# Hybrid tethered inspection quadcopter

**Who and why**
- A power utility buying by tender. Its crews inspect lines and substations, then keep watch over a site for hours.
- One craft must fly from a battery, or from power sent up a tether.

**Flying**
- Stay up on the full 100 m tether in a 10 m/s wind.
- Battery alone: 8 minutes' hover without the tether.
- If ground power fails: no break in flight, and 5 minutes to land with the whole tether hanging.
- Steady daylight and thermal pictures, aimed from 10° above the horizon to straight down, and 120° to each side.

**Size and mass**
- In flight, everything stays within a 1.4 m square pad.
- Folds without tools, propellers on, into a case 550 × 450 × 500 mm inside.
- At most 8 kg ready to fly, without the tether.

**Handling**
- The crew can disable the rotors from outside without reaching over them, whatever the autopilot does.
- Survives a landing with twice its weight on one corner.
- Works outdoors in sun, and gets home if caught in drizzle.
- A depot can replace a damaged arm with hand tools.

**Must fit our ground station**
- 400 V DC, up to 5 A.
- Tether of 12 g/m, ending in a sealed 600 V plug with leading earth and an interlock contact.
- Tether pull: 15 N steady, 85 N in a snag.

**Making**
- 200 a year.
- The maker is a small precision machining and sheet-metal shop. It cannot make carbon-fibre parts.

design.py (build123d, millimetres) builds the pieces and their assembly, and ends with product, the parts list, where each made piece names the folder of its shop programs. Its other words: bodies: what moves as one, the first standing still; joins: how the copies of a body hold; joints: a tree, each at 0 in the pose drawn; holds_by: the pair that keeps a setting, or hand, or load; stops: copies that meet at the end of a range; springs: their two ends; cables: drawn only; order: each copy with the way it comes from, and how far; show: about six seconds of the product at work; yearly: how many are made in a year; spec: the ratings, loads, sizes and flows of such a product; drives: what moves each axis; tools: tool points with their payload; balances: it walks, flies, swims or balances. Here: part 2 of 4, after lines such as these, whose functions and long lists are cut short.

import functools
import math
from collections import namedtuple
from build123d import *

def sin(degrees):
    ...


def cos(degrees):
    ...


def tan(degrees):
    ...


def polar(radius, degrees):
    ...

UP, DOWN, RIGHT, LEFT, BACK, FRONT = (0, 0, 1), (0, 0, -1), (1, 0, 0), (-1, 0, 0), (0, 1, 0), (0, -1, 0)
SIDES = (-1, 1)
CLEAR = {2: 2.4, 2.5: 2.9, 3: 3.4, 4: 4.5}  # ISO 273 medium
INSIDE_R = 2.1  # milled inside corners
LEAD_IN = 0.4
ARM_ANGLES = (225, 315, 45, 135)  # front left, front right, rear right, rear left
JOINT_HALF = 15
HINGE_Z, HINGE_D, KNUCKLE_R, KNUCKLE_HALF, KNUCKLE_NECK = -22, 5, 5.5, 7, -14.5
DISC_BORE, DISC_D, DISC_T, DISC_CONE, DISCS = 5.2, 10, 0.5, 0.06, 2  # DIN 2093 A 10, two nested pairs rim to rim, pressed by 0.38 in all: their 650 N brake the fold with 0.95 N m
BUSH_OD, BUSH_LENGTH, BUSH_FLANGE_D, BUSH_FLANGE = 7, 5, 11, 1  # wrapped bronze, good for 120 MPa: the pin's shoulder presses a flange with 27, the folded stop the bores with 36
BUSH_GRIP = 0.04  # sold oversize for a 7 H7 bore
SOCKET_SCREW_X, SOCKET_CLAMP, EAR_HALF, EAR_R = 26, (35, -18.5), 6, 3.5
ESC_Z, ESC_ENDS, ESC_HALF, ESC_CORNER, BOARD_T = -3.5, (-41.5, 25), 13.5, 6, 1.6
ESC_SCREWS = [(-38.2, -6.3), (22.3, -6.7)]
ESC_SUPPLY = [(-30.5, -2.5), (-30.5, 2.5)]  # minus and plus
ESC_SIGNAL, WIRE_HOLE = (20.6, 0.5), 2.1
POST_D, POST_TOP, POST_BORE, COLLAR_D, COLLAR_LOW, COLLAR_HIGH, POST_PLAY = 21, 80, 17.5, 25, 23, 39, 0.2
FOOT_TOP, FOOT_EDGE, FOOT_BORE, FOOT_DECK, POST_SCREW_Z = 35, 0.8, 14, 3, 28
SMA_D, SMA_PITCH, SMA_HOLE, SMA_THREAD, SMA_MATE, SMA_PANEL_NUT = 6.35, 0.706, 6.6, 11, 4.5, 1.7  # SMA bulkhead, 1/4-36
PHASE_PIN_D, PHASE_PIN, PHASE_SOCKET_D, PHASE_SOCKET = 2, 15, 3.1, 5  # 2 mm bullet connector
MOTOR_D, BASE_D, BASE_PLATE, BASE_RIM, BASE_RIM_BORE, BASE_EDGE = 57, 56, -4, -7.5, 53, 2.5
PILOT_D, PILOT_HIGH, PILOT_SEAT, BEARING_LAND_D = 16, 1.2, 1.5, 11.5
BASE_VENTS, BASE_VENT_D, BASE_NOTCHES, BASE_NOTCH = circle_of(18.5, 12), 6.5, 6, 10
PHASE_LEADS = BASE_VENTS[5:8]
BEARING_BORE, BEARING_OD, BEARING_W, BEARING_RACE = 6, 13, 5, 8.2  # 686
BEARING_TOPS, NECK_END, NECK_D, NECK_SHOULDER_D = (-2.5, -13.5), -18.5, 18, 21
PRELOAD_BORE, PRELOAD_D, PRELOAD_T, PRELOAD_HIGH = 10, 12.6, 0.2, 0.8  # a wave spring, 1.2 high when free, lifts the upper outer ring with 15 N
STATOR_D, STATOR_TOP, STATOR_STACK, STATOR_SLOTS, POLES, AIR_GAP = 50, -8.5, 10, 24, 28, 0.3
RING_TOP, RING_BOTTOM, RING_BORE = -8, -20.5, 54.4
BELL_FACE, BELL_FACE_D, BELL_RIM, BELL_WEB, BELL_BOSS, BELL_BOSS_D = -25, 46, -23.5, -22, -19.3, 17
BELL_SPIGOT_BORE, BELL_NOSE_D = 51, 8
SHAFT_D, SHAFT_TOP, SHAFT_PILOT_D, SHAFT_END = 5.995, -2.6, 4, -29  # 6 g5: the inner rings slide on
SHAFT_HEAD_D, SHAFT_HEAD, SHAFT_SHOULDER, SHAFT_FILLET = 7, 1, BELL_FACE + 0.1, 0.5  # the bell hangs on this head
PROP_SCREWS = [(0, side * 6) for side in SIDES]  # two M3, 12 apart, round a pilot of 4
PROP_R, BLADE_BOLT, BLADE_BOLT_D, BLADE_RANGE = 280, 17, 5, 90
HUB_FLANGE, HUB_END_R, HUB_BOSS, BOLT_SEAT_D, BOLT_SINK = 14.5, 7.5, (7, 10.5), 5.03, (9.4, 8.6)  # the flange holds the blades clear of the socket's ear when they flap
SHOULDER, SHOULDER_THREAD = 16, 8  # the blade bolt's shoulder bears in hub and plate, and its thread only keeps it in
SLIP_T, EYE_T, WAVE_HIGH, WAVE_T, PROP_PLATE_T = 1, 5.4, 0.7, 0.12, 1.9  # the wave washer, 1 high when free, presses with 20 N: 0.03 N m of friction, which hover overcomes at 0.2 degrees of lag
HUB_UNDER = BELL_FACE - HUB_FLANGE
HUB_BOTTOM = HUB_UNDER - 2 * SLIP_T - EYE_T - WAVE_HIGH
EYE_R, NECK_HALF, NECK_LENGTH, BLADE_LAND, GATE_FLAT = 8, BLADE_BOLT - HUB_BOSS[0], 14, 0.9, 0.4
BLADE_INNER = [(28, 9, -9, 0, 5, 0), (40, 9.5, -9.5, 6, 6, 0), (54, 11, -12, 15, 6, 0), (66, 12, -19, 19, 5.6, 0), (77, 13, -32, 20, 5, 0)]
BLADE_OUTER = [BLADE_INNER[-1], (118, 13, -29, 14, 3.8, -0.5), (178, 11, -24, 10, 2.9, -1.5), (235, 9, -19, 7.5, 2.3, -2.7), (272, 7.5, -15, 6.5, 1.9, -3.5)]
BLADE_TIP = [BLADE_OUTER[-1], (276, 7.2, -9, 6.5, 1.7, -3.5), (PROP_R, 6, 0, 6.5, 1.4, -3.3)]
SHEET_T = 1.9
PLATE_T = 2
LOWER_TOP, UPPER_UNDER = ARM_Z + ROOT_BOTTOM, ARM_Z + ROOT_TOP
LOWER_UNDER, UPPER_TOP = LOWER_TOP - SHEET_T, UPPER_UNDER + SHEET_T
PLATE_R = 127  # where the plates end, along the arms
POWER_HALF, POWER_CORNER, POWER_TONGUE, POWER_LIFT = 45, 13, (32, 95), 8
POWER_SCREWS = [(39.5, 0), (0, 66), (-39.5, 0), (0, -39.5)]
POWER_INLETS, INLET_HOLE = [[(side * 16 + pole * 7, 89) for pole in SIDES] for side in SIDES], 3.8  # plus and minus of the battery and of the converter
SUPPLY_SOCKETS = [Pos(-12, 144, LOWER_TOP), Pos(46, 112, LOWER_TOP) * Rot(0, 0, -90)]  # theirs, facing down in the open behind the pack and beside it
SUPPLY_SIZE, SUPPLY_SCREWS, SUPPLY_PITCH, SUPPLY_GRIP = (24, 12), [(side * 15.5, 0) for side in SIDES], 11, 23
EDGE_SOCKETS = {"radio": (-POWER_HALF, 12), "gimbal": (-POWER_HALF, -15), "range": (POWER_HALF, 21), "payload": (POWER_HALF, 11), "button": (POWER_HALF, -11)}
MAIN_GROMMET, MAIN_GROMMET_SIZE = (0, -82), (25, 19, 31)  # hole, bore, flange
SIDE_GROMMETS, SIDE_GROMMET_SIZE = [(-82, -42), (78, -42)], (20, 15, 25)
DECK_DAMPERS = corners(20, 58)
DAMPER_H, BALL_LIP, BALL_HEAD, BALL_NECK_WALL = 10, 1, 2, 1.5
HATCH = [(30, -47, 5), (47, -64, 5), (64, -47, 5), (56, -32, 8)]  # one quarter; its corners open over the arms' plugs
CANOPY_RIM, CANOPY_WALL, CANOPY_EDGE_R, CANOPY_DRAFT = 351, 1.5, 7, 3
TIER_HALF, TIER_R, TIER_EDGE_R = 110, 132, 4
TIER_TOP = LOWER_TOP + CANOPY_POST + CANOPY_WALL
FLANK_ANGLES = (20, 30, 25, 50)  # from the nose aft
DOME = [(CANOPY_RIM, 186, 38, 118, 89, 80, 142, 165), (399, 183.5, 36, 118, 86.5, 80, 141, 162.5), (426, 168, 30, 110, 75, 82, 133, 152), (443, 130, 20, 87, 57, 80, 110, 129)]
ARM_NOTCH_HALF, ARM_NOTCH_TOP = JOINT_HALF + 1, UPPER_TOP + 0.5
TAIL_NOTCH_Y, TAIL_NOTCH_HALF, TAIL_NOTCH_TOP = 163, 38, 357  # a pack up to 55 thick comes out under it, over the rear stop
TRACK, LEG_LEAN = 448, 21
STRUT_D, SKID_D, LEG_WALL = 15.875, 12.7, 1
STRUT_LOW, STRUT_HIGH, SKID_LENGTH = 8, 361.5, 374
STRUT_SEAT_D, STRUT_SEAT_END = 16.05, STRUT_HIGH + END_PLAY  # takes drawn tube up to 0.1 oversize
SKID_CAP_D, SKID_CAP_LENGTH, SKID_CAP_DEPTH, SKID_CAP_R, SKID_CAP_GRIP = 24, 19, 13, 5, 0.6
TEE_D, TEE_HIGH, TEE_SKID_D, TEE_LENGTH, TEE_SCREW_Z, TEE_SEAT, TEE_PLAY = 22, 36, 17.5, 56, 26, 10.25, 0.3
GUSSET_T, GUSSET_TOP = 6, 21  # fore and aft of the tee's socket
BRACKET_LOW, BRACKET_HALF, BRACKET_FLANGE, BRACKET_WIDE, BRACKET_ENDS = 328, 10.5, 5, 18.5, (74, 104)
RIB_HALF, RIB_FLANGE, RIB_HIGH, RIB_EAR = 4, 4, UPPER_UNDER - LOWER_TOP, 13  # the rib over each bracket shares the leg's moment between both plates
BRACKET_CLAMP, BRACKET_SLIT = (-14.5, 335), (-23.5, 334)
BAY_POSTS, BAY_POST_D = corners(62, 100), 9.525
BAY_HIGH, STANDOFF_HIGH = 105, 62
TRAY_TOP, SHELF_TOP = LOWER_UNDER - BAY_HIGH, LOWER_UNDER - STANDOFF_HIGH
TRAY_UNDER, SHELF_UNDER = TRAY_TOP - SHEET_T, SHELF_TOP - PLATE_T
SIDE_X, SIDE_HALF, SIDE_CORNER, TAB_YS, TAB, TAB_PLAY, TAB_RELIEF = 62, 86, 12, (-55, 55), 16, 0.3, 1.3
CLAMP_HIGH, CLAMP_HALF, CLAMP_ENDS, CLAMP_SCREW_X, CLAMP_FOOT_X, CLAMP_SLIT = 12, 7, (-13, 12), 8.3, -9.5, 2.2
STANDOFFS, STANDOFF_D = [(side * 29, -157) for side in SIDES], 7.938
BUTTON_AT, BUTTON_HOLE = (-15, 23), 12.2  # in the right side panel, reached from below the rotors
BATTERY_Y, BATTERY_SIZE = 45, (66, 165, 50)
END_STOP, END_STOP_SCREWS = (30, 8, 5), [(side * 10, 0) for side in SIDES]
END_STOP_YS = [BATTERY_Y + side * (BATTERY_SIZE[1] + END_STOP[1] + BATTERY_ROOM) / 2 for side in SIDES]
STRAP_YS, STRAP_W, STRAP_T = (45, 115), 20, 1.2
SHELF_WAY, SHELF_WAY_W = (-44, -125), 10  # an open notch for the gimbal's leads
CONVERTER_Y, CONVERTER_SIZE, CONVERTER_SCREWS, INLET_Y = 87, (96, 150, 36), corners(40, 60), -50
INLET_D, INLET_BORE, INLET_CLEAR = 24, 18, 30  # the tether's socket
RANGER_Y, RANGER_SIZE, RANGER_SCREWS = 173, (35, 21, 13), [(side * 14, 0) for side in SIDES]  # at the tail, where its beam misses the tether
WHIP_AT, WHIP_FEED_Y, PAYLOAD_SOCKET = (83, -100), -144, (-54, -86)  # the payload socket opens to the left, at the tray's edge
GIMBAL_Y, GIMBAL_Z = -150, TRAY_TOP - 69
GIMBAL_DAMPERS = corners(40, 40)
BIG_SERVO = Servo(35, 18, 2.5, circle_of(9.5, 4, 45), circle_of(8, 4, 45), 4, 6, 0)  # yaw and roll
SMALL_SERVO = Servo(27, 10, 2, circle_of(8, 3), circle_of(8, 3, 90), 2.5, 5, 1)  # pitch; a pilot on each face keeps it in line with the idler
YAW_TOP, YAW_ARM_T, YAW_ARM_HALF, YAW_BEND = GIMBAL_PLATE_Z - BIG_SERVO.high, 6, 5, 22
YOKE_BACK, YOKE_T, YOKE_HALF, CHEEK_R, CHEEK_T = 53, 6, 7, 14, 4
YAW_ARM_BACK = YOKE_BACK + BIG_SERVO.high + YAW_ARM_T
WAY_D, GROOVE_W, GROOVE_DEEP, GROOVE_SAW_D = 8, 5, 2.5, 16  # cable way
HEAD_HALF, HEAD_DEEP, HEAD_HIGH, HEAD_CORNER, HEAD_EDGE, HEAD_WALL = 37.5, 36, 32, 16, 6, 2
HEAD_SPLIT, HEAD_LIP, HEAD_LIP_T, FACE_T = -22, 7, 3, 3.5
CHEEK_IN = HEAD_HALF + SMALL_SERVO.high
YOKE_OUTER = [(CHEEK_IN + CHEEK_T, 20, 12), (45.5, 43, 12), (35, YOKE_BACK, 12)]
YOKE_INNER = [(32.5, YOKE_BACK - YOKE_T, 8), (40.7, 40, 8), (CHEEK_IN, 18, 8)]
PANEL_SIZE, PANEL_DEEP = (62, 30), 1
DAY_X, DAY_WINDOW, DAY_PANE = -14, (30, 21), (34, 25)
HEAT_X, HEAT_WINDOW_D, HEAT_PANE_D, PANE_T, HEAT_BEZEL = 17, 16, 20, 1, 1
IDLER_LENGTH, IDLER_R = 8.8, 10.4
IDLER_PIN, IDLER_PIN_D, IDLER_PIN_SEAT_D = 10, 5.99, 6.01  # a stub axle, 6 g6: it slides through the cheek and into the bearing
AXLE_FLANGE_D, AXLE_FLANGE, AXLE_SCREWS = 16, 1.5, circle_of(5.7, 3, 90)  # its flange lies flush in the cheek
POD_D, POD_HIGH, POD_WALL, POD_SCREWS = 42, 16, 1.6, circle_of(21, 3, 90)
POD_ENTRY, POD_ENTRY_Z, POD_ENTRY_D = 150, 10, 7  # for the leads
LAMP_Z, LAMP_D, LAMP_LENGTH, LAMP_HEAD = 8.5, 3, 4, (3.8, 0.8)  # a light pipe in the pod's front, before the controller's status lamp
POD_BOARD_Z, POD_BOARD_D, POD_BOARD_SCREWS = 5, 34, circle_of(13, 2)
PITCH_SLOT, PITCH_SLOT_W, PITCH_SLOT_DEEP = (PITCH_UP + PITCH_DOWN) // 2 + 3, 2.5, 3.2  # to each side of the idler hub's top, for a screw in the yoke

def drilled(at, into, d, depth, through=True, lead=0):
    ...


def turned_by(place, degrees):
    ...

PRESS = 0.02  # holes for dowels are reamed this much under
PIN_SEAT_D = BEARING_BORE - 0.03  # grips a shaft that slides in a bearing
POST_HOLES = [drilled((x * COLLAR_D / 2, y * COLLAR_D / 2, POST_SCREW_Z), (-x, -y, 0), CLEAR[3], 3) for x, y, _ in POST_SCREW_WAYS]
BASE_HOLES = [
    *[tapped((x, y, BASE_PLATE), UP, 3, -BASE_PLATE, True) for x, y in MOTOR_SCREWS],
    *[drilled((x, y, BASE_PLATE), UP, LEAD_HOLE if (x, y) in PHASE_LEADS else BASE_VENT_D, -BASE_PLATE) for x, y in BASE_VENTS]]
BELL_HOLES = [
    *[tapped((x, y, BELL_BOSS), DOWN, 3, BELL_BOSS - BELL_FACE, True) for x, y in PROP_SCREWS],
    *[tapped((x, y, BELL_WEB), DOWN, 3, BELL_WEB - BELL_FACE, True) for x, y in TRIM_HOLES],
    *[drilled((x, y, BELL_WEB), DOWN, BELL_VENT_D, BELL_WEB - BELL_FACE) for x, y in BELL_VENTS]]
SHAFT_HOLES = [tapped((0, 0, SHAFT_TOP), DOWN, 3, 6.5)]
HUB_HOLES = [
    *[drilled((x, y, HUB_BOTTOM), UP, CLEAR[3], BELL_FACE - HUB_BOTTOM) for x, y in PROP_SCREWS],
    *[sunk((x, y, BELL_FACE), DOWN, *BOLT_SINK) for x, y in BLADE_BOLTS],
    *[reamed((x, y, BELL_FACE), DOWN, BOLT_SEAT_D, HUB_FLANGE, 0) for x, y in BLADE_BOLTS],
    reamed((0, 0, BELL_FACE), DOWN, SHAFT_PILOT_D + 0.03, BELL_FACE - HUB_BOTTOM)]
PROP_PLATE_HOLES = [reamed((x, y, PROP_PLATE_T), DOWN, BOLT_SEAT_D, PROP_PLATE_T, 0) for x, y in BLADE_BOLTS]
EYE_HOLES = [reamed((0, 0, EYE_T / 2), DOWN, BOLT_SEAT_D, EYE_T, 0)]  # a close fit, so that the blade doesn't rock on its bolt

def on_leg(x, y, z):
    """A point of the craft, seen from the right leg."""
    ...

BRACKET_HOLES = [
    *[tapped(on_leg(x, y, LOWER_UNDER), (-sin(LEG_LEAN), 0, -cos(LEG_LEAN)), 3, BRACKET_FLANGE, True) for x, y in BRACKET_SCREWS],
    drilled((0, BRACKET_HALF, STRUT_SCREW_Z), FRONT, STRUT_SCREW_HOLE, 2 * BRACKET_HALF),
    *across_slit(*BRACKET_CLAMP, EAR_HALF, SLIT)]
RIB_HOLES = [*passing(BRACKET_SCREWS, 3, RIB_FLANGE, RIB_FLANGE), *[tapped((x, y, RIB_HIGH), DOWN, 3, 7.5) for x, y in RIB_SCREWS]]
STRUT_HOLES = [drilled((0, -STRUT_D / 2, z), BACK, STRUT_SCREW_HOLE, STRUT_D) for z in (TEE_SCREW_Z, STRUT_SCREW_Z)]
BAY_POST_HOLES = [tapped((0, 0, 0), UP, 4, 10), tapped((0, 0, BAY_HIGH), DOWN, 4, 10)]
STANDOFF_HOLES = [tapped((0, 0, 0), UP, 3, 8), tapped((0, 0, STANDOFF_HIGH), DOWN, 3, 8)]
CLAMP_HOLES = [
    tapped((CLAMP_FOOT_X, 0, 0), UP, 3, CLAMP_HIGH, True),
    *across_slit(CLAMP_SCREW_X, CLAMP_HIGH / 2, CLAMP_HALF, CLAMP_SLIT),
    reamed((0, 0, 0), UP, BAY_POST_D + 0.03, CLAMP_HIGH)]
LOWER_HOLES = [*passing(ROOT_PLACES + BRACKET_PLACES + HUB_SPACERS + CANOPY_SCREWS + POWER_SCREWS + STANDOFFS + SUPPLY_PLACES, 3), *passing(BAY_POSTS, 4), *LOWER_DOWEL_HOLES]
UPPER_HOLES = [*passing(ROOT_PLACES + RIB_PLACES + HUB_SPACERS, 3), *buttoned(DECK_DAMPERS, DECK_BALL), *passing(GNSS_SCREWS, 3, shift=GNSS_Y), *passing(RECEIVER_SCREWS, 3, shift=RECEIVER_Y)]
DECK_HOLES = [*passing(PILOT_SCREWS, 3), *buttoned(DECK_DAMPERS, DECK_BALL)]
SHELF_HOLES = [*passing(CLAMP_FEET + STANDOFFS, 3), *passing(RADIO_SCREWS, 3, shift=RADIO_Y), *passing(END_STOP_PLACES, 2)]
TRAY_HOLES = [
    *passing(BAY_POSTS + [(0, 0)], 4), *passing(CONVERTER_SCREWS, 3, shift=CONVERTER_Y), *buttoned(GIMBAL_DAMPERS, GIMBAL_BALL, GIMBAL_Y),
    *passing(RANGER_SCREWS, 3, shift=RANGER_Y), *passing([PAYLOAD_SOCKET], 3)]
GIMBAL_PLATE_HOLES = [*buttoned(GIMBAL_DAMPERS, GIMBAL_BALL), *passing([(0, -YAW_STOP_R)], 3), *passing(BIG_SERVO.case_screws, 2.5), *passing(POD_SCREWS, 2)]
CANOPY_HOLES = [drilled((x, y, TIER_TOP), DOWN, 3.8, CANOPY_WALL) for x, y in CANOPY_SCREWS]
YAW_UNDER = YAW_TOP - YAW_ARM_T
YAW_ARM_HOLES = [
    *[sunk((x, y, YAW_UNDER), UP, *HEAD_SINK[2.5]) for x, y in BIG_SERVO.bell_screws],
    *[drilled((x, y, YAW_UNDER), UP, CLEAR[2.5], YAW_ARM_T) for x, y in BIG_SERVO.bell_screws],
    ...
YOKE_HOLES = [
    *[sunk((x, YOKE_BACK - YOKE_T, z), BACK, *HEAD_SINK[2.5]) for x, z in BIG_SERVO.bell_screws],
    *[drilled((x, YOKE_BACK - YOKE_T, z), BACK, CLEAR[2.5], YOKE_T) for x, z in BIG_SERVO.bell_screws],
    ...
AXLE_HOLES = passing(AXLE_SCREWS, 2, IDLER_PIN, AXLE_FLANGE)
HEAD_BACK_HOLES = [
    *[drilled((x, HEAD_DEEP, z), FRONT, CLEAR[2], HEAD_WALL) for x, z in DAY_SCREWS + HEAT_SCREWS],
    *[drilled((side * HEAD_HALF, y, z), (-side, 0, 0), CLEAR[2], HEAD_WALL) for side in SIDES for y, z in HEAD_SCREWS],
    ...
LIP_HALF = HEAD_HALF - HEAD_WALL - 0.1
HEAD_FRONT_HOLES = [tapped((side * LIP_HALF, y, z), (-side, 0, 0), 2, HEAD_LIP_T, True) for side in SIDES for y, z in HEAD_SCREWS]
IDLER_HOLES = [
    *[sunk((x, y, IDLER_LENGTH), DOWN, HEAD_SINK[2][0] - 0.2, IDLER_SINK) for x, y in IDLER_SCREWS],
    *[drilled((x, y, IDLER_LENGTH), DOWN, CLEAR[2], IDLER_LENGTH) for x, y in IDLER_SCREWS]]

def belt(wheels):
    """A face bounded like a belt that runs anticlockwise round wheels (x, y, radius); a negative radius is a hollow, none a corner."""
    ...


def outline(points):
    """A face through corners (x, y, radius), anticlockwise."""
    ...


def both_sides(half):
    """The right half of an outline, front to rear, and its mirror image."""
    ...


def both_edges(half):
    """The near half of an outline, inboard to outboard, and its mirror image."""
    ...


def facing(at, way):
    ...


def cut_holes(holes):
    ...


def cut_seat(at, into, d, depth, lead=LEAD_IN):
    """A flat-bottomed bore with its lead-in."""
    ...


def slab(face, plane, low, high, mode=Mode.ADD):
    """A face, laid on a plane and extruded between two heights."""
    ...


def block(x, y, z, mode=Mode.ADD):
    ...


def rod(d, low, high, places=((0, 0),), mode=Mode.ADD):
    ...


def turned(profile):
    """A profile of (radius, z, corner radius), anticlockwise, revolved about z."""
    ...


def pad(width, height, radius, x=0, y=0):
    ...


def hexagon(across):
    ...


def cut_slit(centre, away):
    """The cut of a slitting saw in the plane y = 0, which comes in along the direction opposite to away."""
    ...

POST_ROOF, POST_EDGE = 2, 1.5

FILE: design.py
def make_post():
    r, collar, seat = POST_D / 2, COLLAR_D / 2, (POST_D + POST_PLAY) / 2
    with BuildPart() as post:
        turned([(seat + LEAD_IN, COLLAR_LOW), (collar, COLLAR_LOW), (collar, COLLAR_HIGH - 1), (r, COLLAR_HIGH + 1), (r, POST_TOP, POST_EDGE), (0, POST_TOP), (0, POST_TOP - POST_ROOF),
                (POST_BORE / 2, POST_TOP - POST_ROOF), (POST_BORE / 2, FOOT_TOP), (seat, FOOT_TOP), (seat, COLLAR_LOW + LEAD_IN)])
        cut_holes(POST_HOLES)
    return post.part


def make_speed_controller():
    low, high = ESC_ENDS
    with BuildPart() as board:
        slab(outline(both_edges([(low, ESC_CORNER - ESC_HALF), (low + ESC_CORNER, -ESC_HALF), (high - ESC_CORNER, -ESC_HALF), (high, ESC_CORNER - ESC_HALF)])), Plane.XY, 0, BOARD_T)
        rod(2.2, 0, BOARD_T, ESC_SCREWS, Mode.SUBTRACT)
        rod(WIRE_HOLE, 0, BOARD_T, ESC_SUPPLY, Mode.SUBTRACT)
        rod(PHASE_SOCKET_D, 0, BOARD_T, PHASE_LEADS, Mode.SUBTRACT)
    return board.part


# ---- Rotor motor
GLUE_GAP, BEARING_GRIP = 0.04, 0.01
BASE_OUTSIDE = [(PILOT_D / 2 - 0.02 - LEAD_IN, PILOT_HIGH), (PILOT_D / 2 - 0.02, PILOT_HIGH - LEAD_IN), (PILOT_D / 2 - 0.02, 0), (BASE_D / 2 - BASE_EDGE, 0), (BASE_D / 2, -BASE_EDGE), (BASE_D / 2, BASE_RIM),
                (NECK_SHOULDER_D / 2, BASE_RIM), (NECK_SHOULDER_D / 2, STATOR_TOP), ((NECK_D - GLUE_GAP) / 2, STATOR_TOP), ((NECK_D - GLUE_GAP) / 2, NECK_END + LEAD_IN), ((NECK_D - GLUE_GAP) / 2 - LEAD_IN, NECK_END)]
LAND_TOP = BEARING_TOPS[0] - BEARING_W - PRELOAD_HIGH  # the land between the bearings takes thrust from below and the wave spring from above
BONDED_R, SLIDING_R = (BEARING_OD + 0.02) / 2, (BEARING_OD + 0.01) / 2  # the lower outer ring is bonded in; the upper one slides
LOWER_SEAT = [(BONDED_R + LEAD_IN, NECK_END), (BONDED_R, NECK_END + LEAD_IN), (BONDED_R, BEARING_TOPS[1]), (BEARING_LAND_D / 2, BEARING_TOPS[1])]
UPPER_SEAT = [(SLIDING_R + LEAD_IN, PILOT_HIGH), (SLIDING_R, PILOT_HIGH - LEAD_IN), (SLIDING_R, LAND_TOP), (BEARING_LAND_D / 2, LAND_TOP)]


def make_motor_base():
    with BuildPart() as base:
        turned(UPPER_SEAT + LOWER_SEAT[::-1] + BASE_OUTSIDE[::-1])
        with BuildSketch(Plane.XY.offset(BASE_RIM)):
            Circle(BASE_RIM_BORE / 2)
            with PolarLocations(BASE_D / 2, BASE_NOTCHES, 15):
                Rectangle(8, BASE_NOTCH)  # air to the windings
            Circle(NECK_SHOULDER_D / 2, mode=Mode.SUBTRACT)
        extrude(amount=BASE_PLATE - BASE_RIM, mode=Mode.SUBTRACT)
        cut_holes(BASE_HOLES)
    return base.part


BELL_OUTSIDE = [(BELL_FACE_D / 2, BELL_FACE), (MOTOR_D / 2, BELL_RIM), (MOTOR_D / 2, RING_BOTTOM), ((RING_BORE - GLUE_GAP) / 2, RING_BOTTOM), ((RING_BORE - GLUE_GAP) / 2, BELL_BOSS - 0.3),
                ((RING_BORE - GLUE_GAP) / 2 - 0.3, BELL_BOSS), (BELL_NOSE_D / 2, BELL_BOSS), (BELL_NOSE_D / 2, NECK_END)]
BELL_BORE, BELL_SINK_D = PIN_SEAT_D, SHAFT_HEAD_D + 0.4


def make_motor_bell():
    with BuildPart() as bell:
        turned([(BELL_BORE / 2, BELL_FACE), *BELL_OUTSIDE, (BELL_BORE / 2 + 0.3, NECK_END), (BELL_BORE / 2, NECK_END - 0.3)])
        with BuildSketch(Plane.XY.offset(BELL_WEB)):
            Circle(BELL_SPIGOT_BORE / 2)
            Circle(BELL_BOSS_D / 2, mode=Mode.SUBTRACT)
        extrude(amount=BELL_BOSS - BELL_WEB, mode=Mode.SUBTRACT)
        rod(BELL_SINK_D, BELL_FACE, SHAFT_SHOULDER + SHAFT_HEAD, mode=Mode.SUBTRACT)
        cut_holes(BELL_HOLES)
    return bell.part


SHAFT_PILOT = SHAFT_PILOT_D - 0.02


def make_motor_shaft():
    r, pilot, head, under = SHAFT_D / 2, SHAFT_PILOT / 2, SHAFT_HEAD_D / 2, SHAFT_SHOULDER + SHAFT_HEAD
    with BuildPart() as shaft:
        turned([(0, SHAFT_END), (pilot - 0.3, SHAFT_END), (pilot, SHAFT_END + 0.3), (pilot, SHAFT_SHOULDER, SHAFT_FILLET), (head, SHAFT_SHOULDER), (head, under), (r, under),
                (r, SHAFT_TOP - 0.3), (r - 0.3, SHAFT_TOP), (0, SHAFT_TOP)])
        cut_holes(SHAFT_HOLES)
    return shaft.part


SPACER_OD, SPACER_BORE, SPACER_LENGTH = 8, 6.1, BEARING_TOPS[0] - BEARING_W - BEARING_TOPS[1]  # between the inner rings, so that the shaft screw clamps through solid metal


def make_bearing_spacer():
    with BuildPart() as spacer:
        rod(SPACER_OD, 0, SPACER_LENGTH)
        rod(SPACER_BORE, 0, SPACER_LENGTH, mode=Mode.SUBTRACT)
    return spacer.part


# ---- Propeller
def hub_plan():
    x, y = HUB_BOSS
    return belt([(BLADE_BOLT, 0, HUB_END_R), (x - 2, y - 2, 2), (2 - x, y - 2, 2), (-BLADE_BOLT, 0, HUB_END_R), (2 - x, 2 - y, 2), (x - 2, 2 - y, 2)])


def make_prop_hub():
    with BuildPart() as hub:
        slab(hub_plan(), Plane.XY, HUB_BOTTOM, BELL_FACE)
        for side in SIDES:  # the blades' necks stop against what is left in the middle
            block((side * HUB_BOSS[0], side * 2 * BLADE_BOLT), (-BLADE_BOLT, BLADE_BOLT), (HUB_BOTTOM, HUB_UNDER), Mode.SUBTRACT)
        cut_holes(HUB_HOLES)
    return hub.part


def make_prop_plate():
    with BuildPart() as plate:
        slab(hub_plan(), Plane.XY, 0, PROP_PLATE_T)
        rod(CLEAR[3], 0, PROP_PLATE_T, PROP_SCREWS, Mode.SUBTRACT)
        cut_holes(PROP_PLATE_HOLES)  # a close fit: the blade bolts work in double shear
    return plate.part


def on_blade(row, across, above):
    """A point of a blade's section: across its chord from the bolt's line, and above the chord."""
    radius, _, _, angle, _, droop = row
    return Vector(radius - BLADE_BOLT, across * cos(angle), droop + across * sin(angle) + above)


def aerofoil(row):
    _, lead, trail, _, thick, _ = row
    swell, round_root = thick - BLADE_LAND, max(0, 1 - (row[0] - BLADE_INNER[0][0]) / 40)
    shape = [(0, 0), (0.08, 0.55), (0.2, 0.92), (0.35, 1), (0.55, 0.85), (0.78, 0.48), (1, 0)]
    below = 0.12 + 0.38 * round_root
    top = [on_blade(row, lead + (trail - lead) * u, BLADE_LAND / 2 + swell * (1 - below) * v) for u, v in shape]
    bottom = [on_blade(row, lead + (trail - lead) * u, -BLADE_LAND / 2 - swell * below * v) for u, v in reversed(shape)]
    steps = [u for u, _ in shape]
    return Wire([Edge.make_spline(top, parameters=steps), Edge.make_line(top[-1], bottom[0]), Edge.make_spline(bottom, parameters=[1 - u for u in reversed(steps)]), Edge.make_line(bottom[-1], top[0])])


def make_blade_ccw():
    eye = belt([(0, 0, EYE_R), (5, 1 - NECK_HALF, 1), (NECK_LENGTH - 1, 1 - NECK_HALF, 1), (NECK_LENGTH - 1, NECK_HALF - 1, 1), (5, NECK_HALF - 1, 1)])
    with BuildPart() as blade:
        slab(eye, Plane.XY, -EYE_T / 2, EYE_T / 2)
        for rows in (BLADE_INNER, BLADE_OUTER, BLADE_TIP):
            add(Solid.make_loft([aerofoil(row) for row in rows]))
        block((-EYE_R, GATE_FLAT - EYE_R), (-EYE_R, EYE_R), (-EYE_T, EYE_T), Mode.SUBTRACT)  # where the gate is cut off
        cut_holes(EYE_HOLES)
    return blade.part


def make_blade_cw():
    with BuildPart() as blade:
        add(make_blade_ccw())
        mirror(about=Plane.XZ, mode=Mode.REPLACE)
    return blade.part


# ---- Hub
def routed(face, holes, windows=(), rounds=(), thick=PLATE_T):
    """A flat plate with its screw holes, windows and round openings (place, diameter)."""
    with BuildPart() as plate:
        slab(face, Plane.XY, 0, thick)
        for window in windows:
            slab(window, Plane.XY, 0, thick, Mode.SUBTRACT)
        for place, d in rounds:
            rod(d, 0, thick, [place], Mode.SUBTRACT)
        cut_holes(holes)
    return plate.part


def tab_slots():
    r = (PLATE_T + TAB_PLAY) / 2
    return [belt([(side * SIDE_X, y - TAB / 2, r), (side * SIDE_X, y + TAB / 2, r)]) for side in SIDES for y in TAB_YS]


def make_lower_plate():
    diagonal, half = PLATE_R / sin(45), TIER_HALF - 4
    face = outline(both_sides([(35, -180, 8), (55, 55 - diagonal, 8), (half, half - diagonal, 8), (half, diagonal - half, 8), (62, diagonal - 62, 8), (54, 138, 8), (30, 158, 8)]))
    lightening = [pad(62, 86, 10, 0, 12), pad(74, 44, 10, -6, 98), pad(60, 22, 8, 0, -121), pad(36, 22, 8, 0, -160),
                  *[window for side in SIDES for window in (pad(20, 64, 8, side * 58), pad(26, 50, 8, side * 35, -75))]]
    sockets = [socket * Pos(0, 0, -LOWER_TOP) * pad(SUPPLY_SIZE[0] + 0.5, SUPPLY_SIZE[1] + 0.5, 3) for socket in SUPPLY_SOCKETS]
    return routed(face, LOWER_HOLES, [*tab_slots(), *lightening, *sockets], [(MAIN_GROMMET, MAIN_GROMMET_SIZE[0]), *[(place, SIDE_GROMMET_SIZE[0]) for place in SIDE_GROMMETS]], SHEET_T)


def make_upper_plate():
    front = [(*turned_by((r, side * (JOINT_HALF + 1)), ARM_ANGLES[1]), 3) for r, side in ((PLATE_R - 25, -1), (PLATE_R - 1, -1), (PLATE_R - 1, 1), (PLATE_R - 27, 1))]
    rear = [(x, -y, r) for x, y, r in reversed(front)]
    ear = [(BRACKET_ENDS[1], side * RIB_EAR, 5) for side in SIDES]
    hatch = outline(both_sides(both_edges(HATCH)))
    return routed(outline(both_sides([(28, -148, 8), *front, *ear, *rear, (33, 135, 6)])), UPPER_HOLES, [hatch, pad(48, 38, 10, 0, -91), pad(22, 50, 8, 0, 98)], thick=SHEET_T)


def make_avionics_deck():
    x, y = DECK_DAMPERS[2]
    return routed(pad(2 * x + 14, 2 * y + 14, 6), DECK_HOLES)


def make_power_board():
    near, (wide, long) = POWER_HALF - POWER_CORNER, POWER_TONGUE
    with BuildPart() as board:
        slab(outline(both_sides([(near, -POWER_HALF), (POWER_HALF, -near), (POWER_HALF, near), (wide, POWER_HALF), (wide, long)])), Plane.XY, 0, BOARD_T)
        rod(3.2, 0, BOARD_T, POWER_SCREWS, Mode.SUBTRACT)
        rod(INLET_HOLE, 0, BOARD_T, sum(POWER_INLETS, []), Mode.SUBTRACT)
        rod(3, 0, BOARD_T, [(4.6 - POWER_HALF, EDGE_SOCKETS["gimbal"][1])], Mode.SUBTRACT)  # for the Micro-Fit socket's peg
    return board.part


def faceted(rings):
    """A solid with flat facets through rings of corners, from the bottom up."""
    facets = [(a[k - 1], a[k], b[k], b[k - 1]) for a, b in zip(rings, rings[1:]) for k in range(len(a))]
    return Solid(Shell([Face(Wire.make_polygon(facet)) for facet in (*facets, rings[0][::-1], rings[-1])]))


def dome_ring(z, nose, nose_half, flank, half, side, rear_flank, tail):
    first, second, third, fourth = map(tan, FLANK_ANGLES)
    flank_x, rear_x = nose_half + (nose - flank) * first, half - (rear_flank - side) * third
    ring = [(nose_half, -nose), (flank_x, -flank), (half, (half - flank_x) / second - flank), (half, side), (rear_x, rear_flank), (rear_x - (tail - rear_flank) * fourth, tail)]
    return [(x, y, z) for x, y in both_sides(ring)]


def tier_ring(z):
    inset = (z - CANOPY_RIM) * tan(CANOPY_DRAFT)
    half, diagonal = TIER_HALF - inset, (TIER_R - inset) / sin(45)
    return [(x, y, z) for x, y in both_sides([(diagonal - 138, -138), (half, half - diagonal), (half, diagonal - half), (diagonal - 128, 128)])]


@functools.cache
def canopy_body(inset, skirt):
    """The faceted dome on its eight-sided tier, less inset all round, and carried on down by skirt below the rim."""
    below = [a + (a - b) * skirt / (DOME[1][0] - CANOPY_RIM) for a, b in zip(DOME[0], DOME[1])]
    bodies = []
    for rings, radius in (([dome_ring(*row) for row in (below, *DOME[1:])], CANOPY_EDGE_R), ([tier_ring(CANOPY_RIM - skirt), tier_ring(TIER_TOP)], TIER_EDGE_R)):
        body = faceted(rings)
        body = body.fillet(radius, [edge for edge in body.edges() if edge.bounding_box().max.Z > CANOPY_RIM])
        bodies.append(body.offset_3d([], -inset, kind=Kind.INTERSECTION) if inset else body)
    return bodies[0] + bodies[1]


def make_canopy():
    with BuildPart() as canopy:
        add(canopy_body(0, 5))
        add(canopy_body(CANOPY_WALL, 10), mode=Mode.SUBTRACT)
        split(bisect_by=Plane.XY.offset(CANOPY_RIM), keep=Keep.TOP)
        with BuildSketch(Plane.XY.offset(CANOPY_RIM)):
            with PolarLocations(TIER_R, len(ARM_ANGLES), ARM_ANGLES[0]):
                RectangleRounded(24, 2 * ARM_NOTCH_HALF, 5)
        extrude(amount=ARM_NOTCH_TOP - CANOPY_RIM, mode=Mode.SUBTRACT)
        slab(pad(2 * TAIL_NOTCH_HALF, 24, 5, 0, TAIL_NOTCH_Y), Plane.XY, CANOPY_RIM, TAIL_NOTCH_TOP, Mode.SUBTRACT)
        cut_holes(CANOPY_HOLES)
    return canopy.part


# ---- Landing gear
def make_leg_bracket():
    flange = [on_leg(x, 0, z)[::2] for x, z in ((BRACKET_ENDS[0], LOWER_UNDER - BRACKET_FLANGE), (BRACKET_ENDS[1], LOWER_UNDER - BRACKET_FLANGE), (BRACKET_ENDS[1], LOWER_UNDER), (BRACKET_ENDS[0], LOWER_UNDER))]
    under = lambda x: flange[0][1] - (x - flange[0][0]) * tan(LEG_LEAN)
    ear_x, ear_z = BRACKET_CLAMP
    with BuildPart() as bracket:
        slab(outline(flange), Plane.XZ, -BRACKET_WIDE, BRACKET_WIDE)
        slab(outline([(-BRACKET_HALF, BRACKET_LOW), (BRACKET_HALF, BRACKET_LOW), (BRACKET_HALF, under(BRACKET_HALF) + 2), flange[3], flange[0], (-BRACKET_HALF, under(-BRACKET_HALF), 3.3)]), Plane.XZ, -BRACKET_HALF, BRACKET_HALF)
        slab(outline([(ear_x - 4.5, BRACKET_LOW, 3), (0, BRACKET_LOW), (0, ear_z + 16), (-BRACKET_HALF, ear_z + 16), (-BRACKET_HALF, ear_z + 10, 5), (ear_x - 4.5, ear_z + 4, 3)]), Plane.XZ, -EAR_HALF, EAR_HALF)
        cut_seat((0, 0, BRACKET_LOW), UP, STRUT_SEAT_D, STRUT_SEAT_END - BRACKET_LOW)
        cut_slit(BRACKET_SLIT, (0, -1))
        cut_holes(BRACKET_HOLES)
    return bracket.part


def make_leg_rib():
    with BuildPart() as rib:
        slab(pad(BRACKET_ENDS[1] - BRACKET_ENDS[0], 2 * BRACKET_WIDE, 3, sum(BRACKET_ENDS) / 2), Plane.XY, 0, RIB_FLANGE)
        block(BRACKET_ENDS, (-RIB_HALF, RIB_HALF), (RIB_FLANGE, RIB_HIGH))
        cut_holes(RIB_HOLES)
    return rib.part


def make_strut():
    with BuildPart() as strut:
        rod(STRUT_D, STRUT_LOW, STRUT_HIGH)
        rod(STRUT_D - 2 * LEG_WALL, STRUT_LOW, STRUT_HIGH, mode=Mode.SUBTRACT)
        cut_holes(STRUT_HOLES)
    return strut.part


def make_skid():
    with BuildPart() as skid:
        with BuildSketch(Plane.XZ):
            Circle(SKID_D / 2)
            Circle(SKID_D / 2 - LEG_WALL, mode=Mode.SUBTRACT)
        extrude(amount=SKID_LENGTH / 2, both=True)
    return skid.part

def make_tee():
    r, sleeve = TEE_D / 2, TEE_SKID_D / 2
    with BuildPart() as tee:
        turned([(0, 0), (sleeve - 0.5, 0), (r, STRUT_LOW), (r, TEE_HIGH - 1), (r - 0.6, TEE_HIGH), (0, TEE_HIGH)])
        revolve(outline([(0, -TEE_LENGTH / 2), (sleeve - 0.8, -TEE_LENGTH / 2), (sleeve, 3 - TEE_LENGTH / 2), (sleeve, TEE_LENGTH / 2 - 3), (sleeve - 0.8, TEE_LENGTH / 2), (0, TEE_LENGTH / 2)]), Axis.Y)
        slab(outline(both_sides([(TEE_LENGTH / 2 - 3, 0), (TEE_LENGTH / 2 - 3, sleeve - 1), (r - 1, GUSSET_TOP)])), Plane.YZ, -GUSSET_T / 2, GUSSET_T / 2)
        with Locations(facing((0, 0, TEE_SCREW_Z), BACK)):
            Cylinder(4, TEE_D + 1, mode=Mode.SUBTRACT)
            Cylinder(4, 2 * TEE_SEAT)  # flat seats for the screw and its nut
        cut_seat((0, 0, TEE_HIGH), DOWN, STRUT_D + TEE_PLAY, TEE_HIGH - STRUT_LOW)
        cut_seat((0, -TEE_LENGTH / 2, 0), BACK, SKID_D + TEE_PLAY, TEE_LENGTH)
        cut_holes([drilled((0, -TEE_D, TEE_SCREW_Z), BACK, CLEAR[3], 2 * TEE_D)])
    return tee.part


def make_skid_cap():
    r, bore = SKID_CAP_D / 2, (SKID_D - SKID_CAP_GRIP) / 2
    with BuildPart() as cap:
        turned([(bore + 0.8, -SKID_CAP_DEPTH), (r, -SKID_CAP_DEPTH, 2), (r, SKID_CAP_LENGTH - SKID_CAP_DEPTH, SKID_CAP_R), (0, SKID_CAP_LENGTH - SKID_CAP_DEPTH), (0, 0), (bore, 0), (bore, 0.8 - SKID_CAP_DEPTH)])
    return cap.part


# ---- Bay
def pillar(d, high, holes):
    with BuildPart() as post:
        turned([(0, 0), (d / 2 - LEAD_IN, 0), (d / 2, LEAD_IN), (d / 2, high - LEAD_IN), (d / 2 - LEAD_IN, high), (0, high)])
        cut_holes(holes)
    return post.part


def make_bay_post():
    return pillar(BAY_POST_D, BAY_HIGH, BAY_POST_HOLES)


def make_front_standoff():
    return pillar(STANDOFF_D, STANDOFF_HIGH, STANDOFF_HOLES)


def make_shelf_clamp():
    low, high = CLAMP_ENDS
    with BuildPart() as clamp:
        slab(outline(both_edges([(low, -4, 2), (-5, -CLAMP_HALF, 5), (high, -CLAMP_HALF, 1)])), Plane.XY, 0, CLAMP_HIGH)
        block((0, high), (-CLAMP_SLIT / 2, CLAMP_SLIT / 2), (0, CLAMP_HIGH), Mode.SUBTRACT)
        cut_holes(CLAMP_HOLES)
    return clamp.part


def make_bay_side():
    levels = ((10, SHELF_UNDER - TRAY_TOP - 5), (SHELF_TOP - TRAY_TOP + 5, BAY_HIGH - 10))
    with BuildPart() as side:
        slab(outline(both_sides([(SIDE_HALF, 0, 3), (SIDE_HALF, BAY_HIGH - SIDE_CORNER, 3), (SIDE_HALF - SIDE_CORNER, BAY_HIGH, 3)])), Plane.XY, 0, PLATE_T)
        for x in TAB_YS:
            slab(pad(TAB, BAY_HIGH + 2 * SHEET_T, 0.5, x, BAY_HIGH / 2), Plane.XY, 0, PLATE_T)
            rod(2 * TAB_RELIEF, 0, PLATE_T, [(x + way * (TAB / 2 + TAB_RELIEF), y) for way in SIDES for y in (0, BAY_HIGH)], Mode.SUBTRACT)
        for (low, high), places in zip(levels, ((-53, 53), (-53, 0, 53))):
            for x in places:
                slab(pad(45, high - low, 7, x, (low + high) / 2), Plane.XY, 0, PLATE_T, Mode.SUBTRACT)
        rod(BUTTON_HOLE, 0, PLATE_T, [BUTTON_AT], Mode.SUBTRACT)
    return side.part


def make_shelf():
    x, y = BAY_POSTS[2]
    waist, strap = SIDE_X - PLATE_T, BATTERY_SIZE[0] / 2 + STRAP_T / 2
    face = outline(both_sides([(26, -191, 3), (26, -165, 3), (52, -163, 5), (52, -y - 10, 4), (x + 9, -y - 9, 5), (x + 9, 10 - y, 3), (waist, 10 - y, 3), (waist, y - 10, 3), (x + 9, y - 10, 3),
                               (x + 9, y + 9, 5), (44, y + 10, 6), (36, END_STOP_YS[1] + 6, 6)]))
    slots = [belt([(side * strap, at - STRAP_W / 2, 1.8), (side * strap, at + STRAP_W / 2, 1.8)]) for side in SIDES for at in STRAP_YS]
    notch = belt([(*SHELF_WAY, SHELF_WAY_W / 2), (-x, SHELF_WAY[1], SHELF_WAY_W / 2)])
    return routed(face, SHELF_HOLES, [*slots, notch, *[pad(34, 44, 8, 0, at) for at in (5, sum(STRAP_YS) / 2)]], [(place, BAY_POST_D + 0.4) for place in BAY_POSTS])


def make_battery_stop():
    wide, long, high = END_STOP
    with BuildPart() as stop:
        slab(pad(wide, long, 2), Plane.XY, 0, high)
        chamfer(stop.edges().group_by(Axis.Z)[-1], 1)
        rod(1.7, 0, high, END_STOP_SCREWS, Mode.SUBTRACT)
    return stop.part


def make_tray():
    (x, y), (prong, reach), whip = BAY_POSTS[2], GIMBAL_DAMPERS[2], WHIP_AT[0]
    nose = [(26, GIMBAL_Y + 26, 20), (26, GIMBAL_Y - reach + 4, 8), (prong - 6, GIMBAL_Y - reach - 7, 4), (prong + 7, GIMBAL_Y - reach - 7, 6), (prong + 14, -y - 22, 20)]
    tail = [(x + 7, y + 8, 6), (50, y + 12, 8), (48, CONVERTER_Y + CONVERTER_SCREWS[2][1] + 7, 6), (22, RANGER_Y - 12, 6), (20, RANGER_Y + 7, 4)]
    outrigger = [(x + 7, -y - 7, 6), (whip + 7, -y - 7, 6), (whip + 7, 7 - y, 6), (x + 7, 7 - y, 4)]
    face = outline([*nose, *outrigger, *tail, *[(-u, v, r) for u, v, r in reversed([*nose, (x + 7, -y - 7, 6), *tail])]])
    return routed(face, TRAY_HOLES, [*tab_slots(), pad(64, 86, 10, 0, CONVERTER_Y + 18), pad(76, 62, 10, 0, -59)], [((0, CONVERTER_Y + INLET_Y), INLET_CLEAR), (WHIP_AT, SMA_HOLE)], SHEET_T)


# ---- Gimbal
def make_gimbal_plate():
    x, _ = GIMBAL_DAMPERS[2]
    wheels = [wheel for k in range(4) for wheel in ((*turned_by((x, -x), 90 * k), 7.5), (*turned_by((46 + 6 * (k == 3), 0), 90 * k), -20))]  # wider in front, for the yaw stop
    return routed(belt(wheels), GIMBAL_PLATE_HOLES, rounds=[((0, 0), WAY_D)])


def make_gimbal_pod():
    r = POD_D / 2
    with BuildPart() as pod:
        turned([(r - POD_WALL, 0), (r, 0), (r, POD_HIGH, 4), (0, POD_HIGH), (0, POD_HIGH - POD_WALL), (r - POD_WALL, POD_HIGH - POD_WALL, 2.4)])
        rod(6, 0, 9, POD_SCREWS)
        rod(5.5, POD_BOARD_Z + BOARD_T, POD_HIGH - 1, POD_BOARD_SCREWS)
        rod(1.7, 0, 7, POD_SCREWS, Mode.SUBTRACT)
        rod(1.7, 0, POD_HIGH - 2.5, POD_BOARD_SCREWS, Mode.SUBTRACT)
        entry = belt([(0, 0, POD_ENTRY_D / 2), (0, POD_ENTRY_Z, POD_ENTRY_D / 2)])  # open below: the pod goes on over the plugged leads
        slab(entry, Plane.YZ.rotated((0, 0, POD_ENTRY)), r - 4, r + 1, Mode.SUBTRACT)
        cut_seat((0, -r, LAMP_Z), BACK, LAMP_D - 0.1, LAMP_LENGTH, 0)
    return pod.part


YAW_SPINE = [(0, YAW_TOP), (YAW_ARM_BACK, YAW_TOP, YAW_BEND), (YAW_ARM_BACK, 0)]


def hub_on_neck(radius, half, length):
    """A round hub at the origin that blends into a neck along +y."""
    blend = 5
    y = math.sqrt((radius + blend) ** 2 - (half + blend) ** 2) + 0.2
    return belt([(0, 0, radius), (half + blend, y, -blend), (half, length), (-half, length), (-half - blend, y, -blend)])


def make_yaw_arm():
    r, saw = BIG_SERVO.d / 2, GROOVE_SAW_D / 2
    with BuildPart() as arm:
        slab(outline([(r, YAW_TOP), (r, YAW_UNDER), (YAW_ARM_BACK - YAW_ARM_T, YAW_UNDER, YAW_BEND - YAW_ARM_T), (YAW_ARM_BACK - YAW_ARM_T, r), (YAW_ARM_BACK, r), YAW_SPINE[1]]), Plane.YZ, -YAW_ARM_HALF, YAW_ARM_HALF)
        slab(hub_on_neck(r, YAW_ARM_HALF, r + 5), Plane.XY, YAW_UNDER, YAW_TOP)
        slab(hub_on_neck(r, YAW_ARM_HALF, r + 5), Plane.XZ, -YAW_ARM_BACK, YAW_ARM_T - YAW_ARM_BACK)
        out = saw - GROOVE_DEEP
        slab(belt([(0, YAW_TOP + out, saw), (YAW_ARM_BACK - YAW_BEND, YAW_TOP - YAW_BEND, GROOVE_DEEP - YAW_BEND), (YAW_ARM_BACK + out, 0, saw), (YAW_ARM_BACK + out, YAW_TOP + out, saw)]),
             Plane.YZ, -GROOVE_W / 2, GROOVE_W / 2, Mode.SUBTRACT)  # the cable lies in this groove
        cut_holes(YAW_ARM_HOLES)
    return arm.part


def yoke_groove_path(inset):
    """The right arm's outer face, from the cheek's centre to the roll axis, moved in by inset: corners (x, y, radius)."""
    points = [Vector(CHEEK_IN + CHEEK_T, 0), *[Vector(x, y) for x, y, _ in YOKE_OUTER], Vector(0, YOKE_BACK)]
    normals = [(b - a).normalized().rotate(Axis.Z, 90) for a, b in zip(points, points[1:])]
    shifts = [normals[0], *[(a + b) / (1 + a.dot(b)) for a, b in zip(normals, normals[1:])], normals[-1]]
    return [((p + s * inset).X, (p + s * inset).Y, r and r - inset) for p, s, r in zip(points, shifts, [0, *[r for *_, r in YOKE_OUTER], 0])]


def make_roll_yoke():
    r = BIG_SERVO.d / 2
    half = [(CHEEK_IN, CHEEK_R - 3), (CHEEK_IN + CHEEK_T, CHEEK_R - 3), *YOKE_OUTER]
    blend = math.sqrt((r + 5) ** 2 - (YOKE_HALF + 5) ** 2) + 0.2
    with BuildPart() as yoke:
        slab(outline([*both_sides(half), *[(-x, y, radius) for x, y, radius in reversed(YOKE_INNER)], *YOKE_INNER]), Plane.XY, -YOKE_HALF, YOKE_HALF)
        for low in (CHEEK_IN, -CHEEK_IN - CHEEK_T):
            slab(Rot(0, 0, -90) * hub_on_neck(CHEEK_R, YOKE_HALF, CHEEK_R + 1.5), Plane.YZ, low, low + CHEEK_T)
        slab(belt([(0, 0, r), (blend, -YOKE_HALF - 5, -5), (r + 5, -YOKE_HALF), (r + 5, YOKE_HALF), (blend, YOKE_HALF + 5, -5), (0, 0, r), (-blend, YOKE_HALF + 5, -5), (-r - 5, YOKE_HALF),
                   (-r - 5, -YOKE_HALF), (-blend, -YOKE_HALF - 5, -5)]), Plane.XZ, -YOKE_BACK, YOKE_T - YOKE_BACK)
        slab(outline(yoke_groove_path(-2) + yoke_groove_path(GROOVE_DEEP - 0.5)[::-1]), Plane.XY, -GROOVE_W / 2, GROOVE_W / 2, Mode.SUBTRACT)  # the cable lies in this groove
        cut_holes(YOKE_HOLES)
    return yoke.part


def head_section(inset=0):
    return pad(2 * (HEAD_HALF - inset), 2 * (HEAD_HIGH - inset), HEAD_CORNER - inset)


ALONG_Y = Plane(origin=(0, 0, 0), x_dir=(1, 0, 0), z_dir=(0, 1, 0))


def make_camera_back():
    with BuildPart() as shell:
        slab(head_section(), ALONG_Y, HEAD_SPLIT, HEAD_DEEP)
        fillet(shell.edges().group_by(Axis.Y)[-1], HEAD_EDGE)
        slab(head_section(HEAD_WALL), ALONG_Y, HEAD_SPLIT, HEAD_DEEP - HEAD_EDGE + 1, Mode.SUBTRACT)
        slab(head_section(2 * HEAD_WALL), ALONG_Y, HEAD_SPLIT, HEAD_DEEP - HEAD_WALL, Mode.SUBTRACT)
        cut_holes(HEAD_BACK_HOLES)
    return shell.part


PANE_Y = FACE_T - HEAD_DEEP - PANE_T


def make_camera_front():
    wide, high = DAY_WINDOW
    with BuildPart() as shell:
        slab(head_section(), ALONG_Y, -HEAD_DEEP, HEAD_SPLIT)
        fillet(shell.edges().group_by(Axis.Y)[0], HEAD_EDGE)
        slab(head_section(HEAD_HALF - LIP_HALF), ALONG_Y, HEAD_SPLIT, HEAD_SPLIT + HEAD_LIP)
        chamfer(shell.edges().group_by(Axis.Y)[-1], LEAD_IN)
        slab(head_section(HEAD_HALF - LIP_HALF + HEAD_LIP_T), ALONG_Y, FACE_T - HEAD_DEEP, 0, Mode.SUBTRACT)
        slab(pad(*PANEL_SIZE, 12), ALONG_Y, -HEAD_DEEP, PANEL_DEEP - HEAD_DEEP, Mode.SUBTRACT)
        slab(outline(both_edges([(DAY_X - wide / 2, -high / 2, high / 2 - 0.5), (DAY_X + wide / 2, -high / 2, INSIDE_R)])), ALONG_Y, -HEAD_DEEP, 0, Mode.SUBTRACT)
        slab(pad(DAY_PANE[0] + 0.4, DAY_PANE[1] + 0.4, 3.5, DAY_X), ALONG_Y, PANE_Y, 0, Mode.SUBTRACT)
        cut_seat((HEAT_X, PANEL_DEEP - HEAD_DEEP, 0), BACK, HEAT_WINDOW_D, FACE_T, HEAT_BEZEL)
        cut_seat((HEAT_X, 0, 0), FRONT, HEAT_PANE_D + 0.4, -PANE_Y, 0)
        cut_holes(HEAD_FRONT_HOLES)
    return shell.part


IDLER_OUTSIDE = [(WAY_D / 2 - 0.02 - 0.3, -1.5), (WAY_D / 2 - 0.02, -1.2), (WAY_D / 2 - 0.02, 0), (SMALL_SERVO.d / 2, 0), (SMALL_SERVO.d / 2, IDLER_LENGTH - LEAD_IN), (SMALL_SERVO.d / 2 - LEAD_IN, IDLER_LENGTH)]
SEAT_R = (BEARING_OD - BEARING_GRIP) / 2
IDLER_INSIDE = [(SEAT_R + LEAD_IN, IDLER_LENGTH), (SEAT_R, IDLER_LENGTH - LEAD_IN), (SEAT_R, IDLER_LENGTH - BEARING_W), (BEARING_LAND_D / 2, IDLER_LENGTH - BEARING_W), (BEARING_LAND_D / 2, 2), (0, 2)]


def make_idler_hub():
    with BuildPart() as hub:
        turned([(0, IDLER_OUTSIDE[0][1]), *IDLER_OUTSIDE, *IDLER_INSIDE])
        with BuildSketch(Plane.XY.offset(IDLER_LENGTH)):
            SlotArc(Edge.make_three_point_arc(*[polar(IDLER_R, 90 + side * PITCH_SLOT) for side in (-1, 0, 1)]), PITCH_SLOT_W)
        extrude(amount=-PITCH_SLOT_DEEP, mode=Mode.SUBTRACT)
        cut_holes(IDLER_HOLES)
    return hub.part


AXLE_OUTSIDE = [(IDLER_PIN_D / 2 - LEAD_IN, 0), (IDLER_PIN_D / 2, LEAD_IN), (IDLER_PIN_D / 2, IDLER_PIN - AXLE_FLANGE), (AXLE_FLANGE_D / 2, IDLER_PIN - AXLE_FLANGE), (AXLE_FLANGE_D / 2, IDLER_PIN)]


def make_idler_pin():
    with BuildPart() as pin:
        turned([(0, 0), *AXLE_OUTSIDE, (0, IDLER_PIN)])
        cut_holes(AXLE_HOLES)
    return pin.part


# ---- Standard parts
def screw_with(head, d, length, key, key_depth, point=None):
    point = point or 0.12 * d
    with BuildPart() as screw:
        turned([(0, -length), (d / 2 - min(point, 0.4 * d), -length), (d / 2, point - length), (d / 2, 0), *head, (0, head[-1][1])])
        slab(hexagon(key), Plane.XY, head[-1][1] - key_depth, head[-1][1], Mode.SUBTRACT)
    return screw.part


@functools.cache
def make_cap_screw(d, length):  # ISO 4762
    r, key = {2: (1.9, 1.5), 3: (2.75, 2.5)}[d]
    return screw_with([(r, 0), (r, 0.9 * d), (r - 0.08 * d, d)], d, length, key, 0.5 * d)


@functools.cache
def make_button_screw(d, length):  # ISO 7380
    r, high, key = {2.5: (2.35, 1.4, 1.5), 3: (2.85, 1.65, 2), 4: (3.8, 2.2, 2.5)}[d]
    return screw_with([(r, 0), (r, 0.25 * high), (0.8 * r, 0.68 * high), (0.48 * r, high)], d, length, key, 0.6 * high)


@functools.cache
def make_tapping_screw(d, length):
    r, high = 0.95 * d, 0.82 * d
    return screw_with([(r, 0), (r, 0.6 * high), (0.66 * r, high)], d, length, 0.6 * d, 0.5 * high, 0.8 * d)


def make_set_screw(d, length):  # ISO 4026
    with BuildPart() as screw:
        rod(d, -length, 0)
        chamfer(screw.edges().sort_by(Axis.Z)[0], 0.12 * d)
        slab(hexagon(d / 2), Plane.XY, -0.6 * d, 0, Mode.SUBTRACT)
    return screw.part


def make_lock_nut(d):  # ISO 10511
    across, body, high = {3: (5.5, 2.4, 4), 4: (7, 3.2, 5), 5: (8, 4.7, 6.2)}[d]
    with BuildPart() as nut:
        slab(hexagon(across), Plane.XY, 0, body)
        rod(across - 0.4, body, high)
        rod(d, 0, high, mode=Mode.SUBTRACT)
    return nut.part


@functools.cache
def make_ring(bore, outside, high):
    with BuildPart() as ring:
        rod(outside, 0, high)
        rod(bore, 0, high, mode=Mode.SUBTRACT)
    return ring.part


def make_dowel(d, length):  # ISO 2338
    with BuildPart() as dowel:
        rod(d, 0, length)
        chamfer(dowel.edges().filter_by(GeomType.CIRCLE), d / 10)
    return dowel.part


def make_disc_spring():
    inner, outer = DISC_BORE / 2, DISC_D / 2
    with BuildPart() as disc:
        turned([(inner, DISC_CONE), (outer, 0), (outer, DISC_T), (inner, DISC_CONE + DISC_T)])
    return disc.part


def make_hinge_bush():
    low, r = BUSH_FLANGE - BUSH_LENGTH, (BUSH_OD + BUSH_GRIP) / 2
    with BuildPart() as bush:
        turned([(HINGE_D / 2, low), (r - 0.3, low), (r, low + 0.5), (r, 0), (BUSH_FLANGE_D / 2, 0), (BUSH_FLANGE_D / 2, BUSH_FLANGE), (HINGE_D / 2, BUSH_FLANGE)])
    return bush.part


def make_bearing_outer():
    inner, r = BEARING_RACE / 2 + 0.1, BEARING_OD / 2
    with BuildPart() as ring:
        turned([(inner, 0.3), (r - 1, 0.3), (r - 1, 0), (r, 0), (r, BEARING_W), (r - 1, BEARING_W), (r - 1, BEARING_W - 0.3), (inner, BEARING_W - 0.3)])
    return ring.part


def make_blade_bolt():
    with BuildPart() as bolt:
        add(screw_with([(BLADE_BOLT_D / 2, 0), (BLADE_BOLT_D / 2, SHOULDER), (4.5, SHOULDER), (4.5, SHOULDER + 2), (4, SHOULDER + 2.5)], 4, SHOULDER_THREAD, 2.5, 2))
    return bolt.part


def make_wave_washer(bore, outside, thick, high):  # at its working height
    rise = (high - thick) / 2
    rims = [Edge.make_spline([(*polar(d / 2, a), rise + rise * cos(3 * a)) for a in range(0, 360, 10)], periodic=True) for d in (bore, outside)]
    with BuildPart() as washer:
        extrude(Face.make_surface_from_curves(*rims), amount=thick, dir=UP)
    return washer.part


def wound(hub_d, outside_d, low, high, slots, coil):
    """A stator: its hub, and a tooth with a coil on it for each slot."""
    inner, outer = hub_d / 2 + 0.2 * (outside_d - hub_d), outside_d / 2 - 1
    with BuildPart() as stator:
        rod(2 * inner, low, high)
        with PolarLocations((inner + outer) / 2 - 0.2, slots):
            with Locations((0, 0, (low + high) / 2)):
                Box(outer - inner + 0.4, 0.85 * math.tau * inner / slots, high - low + 2 * coil)
        with PolarLocations(outer + 0.3, slots):
            with Locations((0, 0, (low + high) / 2)):
                Box(1.1, 0.78 * math.tau * outer / slots, high - low)
        rod(hub_d, low, high, mode=Mode.SUBTRACT)
    return stator.part


COIL_HEAD = 2


def make_stator():
    return wound(NECK_D, STATOR_D, STATOR_TOP - STATOR_STACK, STATOR_TOP, STATOR_SLOTS, COIL_HEAD)


def make_magnet_ring():
    low, high, face = STATOR_TOP - STATOR_STACK - 0.5, STATOR_TOP + 0.5, STATOR_D / 2 + AIR_GAP
    with BuildPart() as ring:
        rod(MOTOR_D, RING_BOTTOM, RING_TOP)
        rod(RING_BORE, RING_BOTTOM, RING_TOP, mode=Mode.SUBTRACT)
        with PolarLocations(face + 1, POLES):
            with Locations((0, 0, (low + high) / 2)):
                Box(2, 4.6, high - low)
    return ring.part


def servo_neck(servo):
    return servo.bore + 5


def servo_pilot(servo, face, way):
    """A hollow pilot of 8 h7 on a motor's face."""
    r, bore, end = (WAY_D - PRESS) / 2, servo.bore / 2, face + way * servo.pilot
    if servo.pilot:
        turned([(bore, face - way * 0.2), (r, face - way * 0.2), (r, end - way * 0.3), (r - 0.3, end), (bore, end)][::way])


def make_servo_case(servo):
    with BuildPart() as case:
        rod(servo.d, 0, servo.thread)
        chamfer(case.edges().sort_by(Axis.Z)[0], 0.5)
        rod(servo_neck(servo), 0, servo.high - servo.thread - 0.2)
        rod(servo.bore + 2.06, 0, servo.high, mode=Mode.SUBTRACT)
        rod(servo.screw, 0, servo.thread, servo.case_screws, Mode.SUBTRACT)
        servo_pilot(servo, 0, -1)
    return case.part


def make_servo_windings(servo):
    return wound(servo_neck(servo), servo.d - 4.4, servo.thread + 1.2, servo.high - servo.thread - 1.2, 12, 0.6)


def make_servo_bell(servo):
    r, web = servo.d / 2, servo.high - servo.thread
    with BuildPart() as bell:
        turned([(servo.bore / 2, 0.3), (servo.bore / 2 + 1, 0.3), (servo.bore / 2 + 1, web), (r - 2, web), (r - 2, servo.thread + 0.3), (r, servo.thread + 0.3), (r, servo.high - 0.5), (r - 0.5, servo.high), (servo.bore / 2, servo.high)])
        rod(servo.screw, web, servo.high, servo.bell_screws, Mode.SUBTRACT)
        servo_pilot(servo, servo.high, 1)
    return bell.part


THREAD_DEEP = 4.6


def make_damper(ball):
    neck, collar, bore, belly = ball.neck / 2, ball.collar / 2, ball.neck / 2 - BALL_NECK_WALL, DAMPER_H / 2 - BALL_LIP
    low, high = -SHEET_T, DAMPER_H + PLATE_T
    with BuildPart() as damper:
        turned([(0, low - BALL_HEAD), (neck - 0.5, low - BALL_HEAD), (collar, low - 0.5), (collar, low), (neck, low), (neck, 0), (collar, 0),
                (collar, DAMPER_H), (neck, DAMPER_H), (neck, high), (collar, high), (collar, high + 0.5), (neck - 0.5, high + BALL_HEAD), (0, high + BALL_HEAD)])
        for inset, mode in ((0, Mode.ADD), (ball.wall, Mode.SUBTRACT)):
            revolve(Plane.XZ * belt([(0, BALL_LIP + inset), (ball.d / 2 - belly, DAMPER_H / 2, belly - inset), (0, DAMPER_H - BALL_LIP - inset)]), Axis.Z, mode=mode)
        rod(2 * bore, low - BALL_HEAD, high + BALL_HEAD, mode=Mode.SUBTRACT)
    return damper.part


def make_grommet(size):
    hole, bore, flange = (d / 2 for d in size)
    with BuildPart() as grommet:
        turned([(bore, -2, 0.8), (flange, -2, 1.2), (flange, 0), (hole, 0), (hole, SHEET_T), (flange, SHEET_T), (flange, SHEET_T + 2, 1.2), (bore, SHEET_T + 2, 0.8)])
    return grommet.part
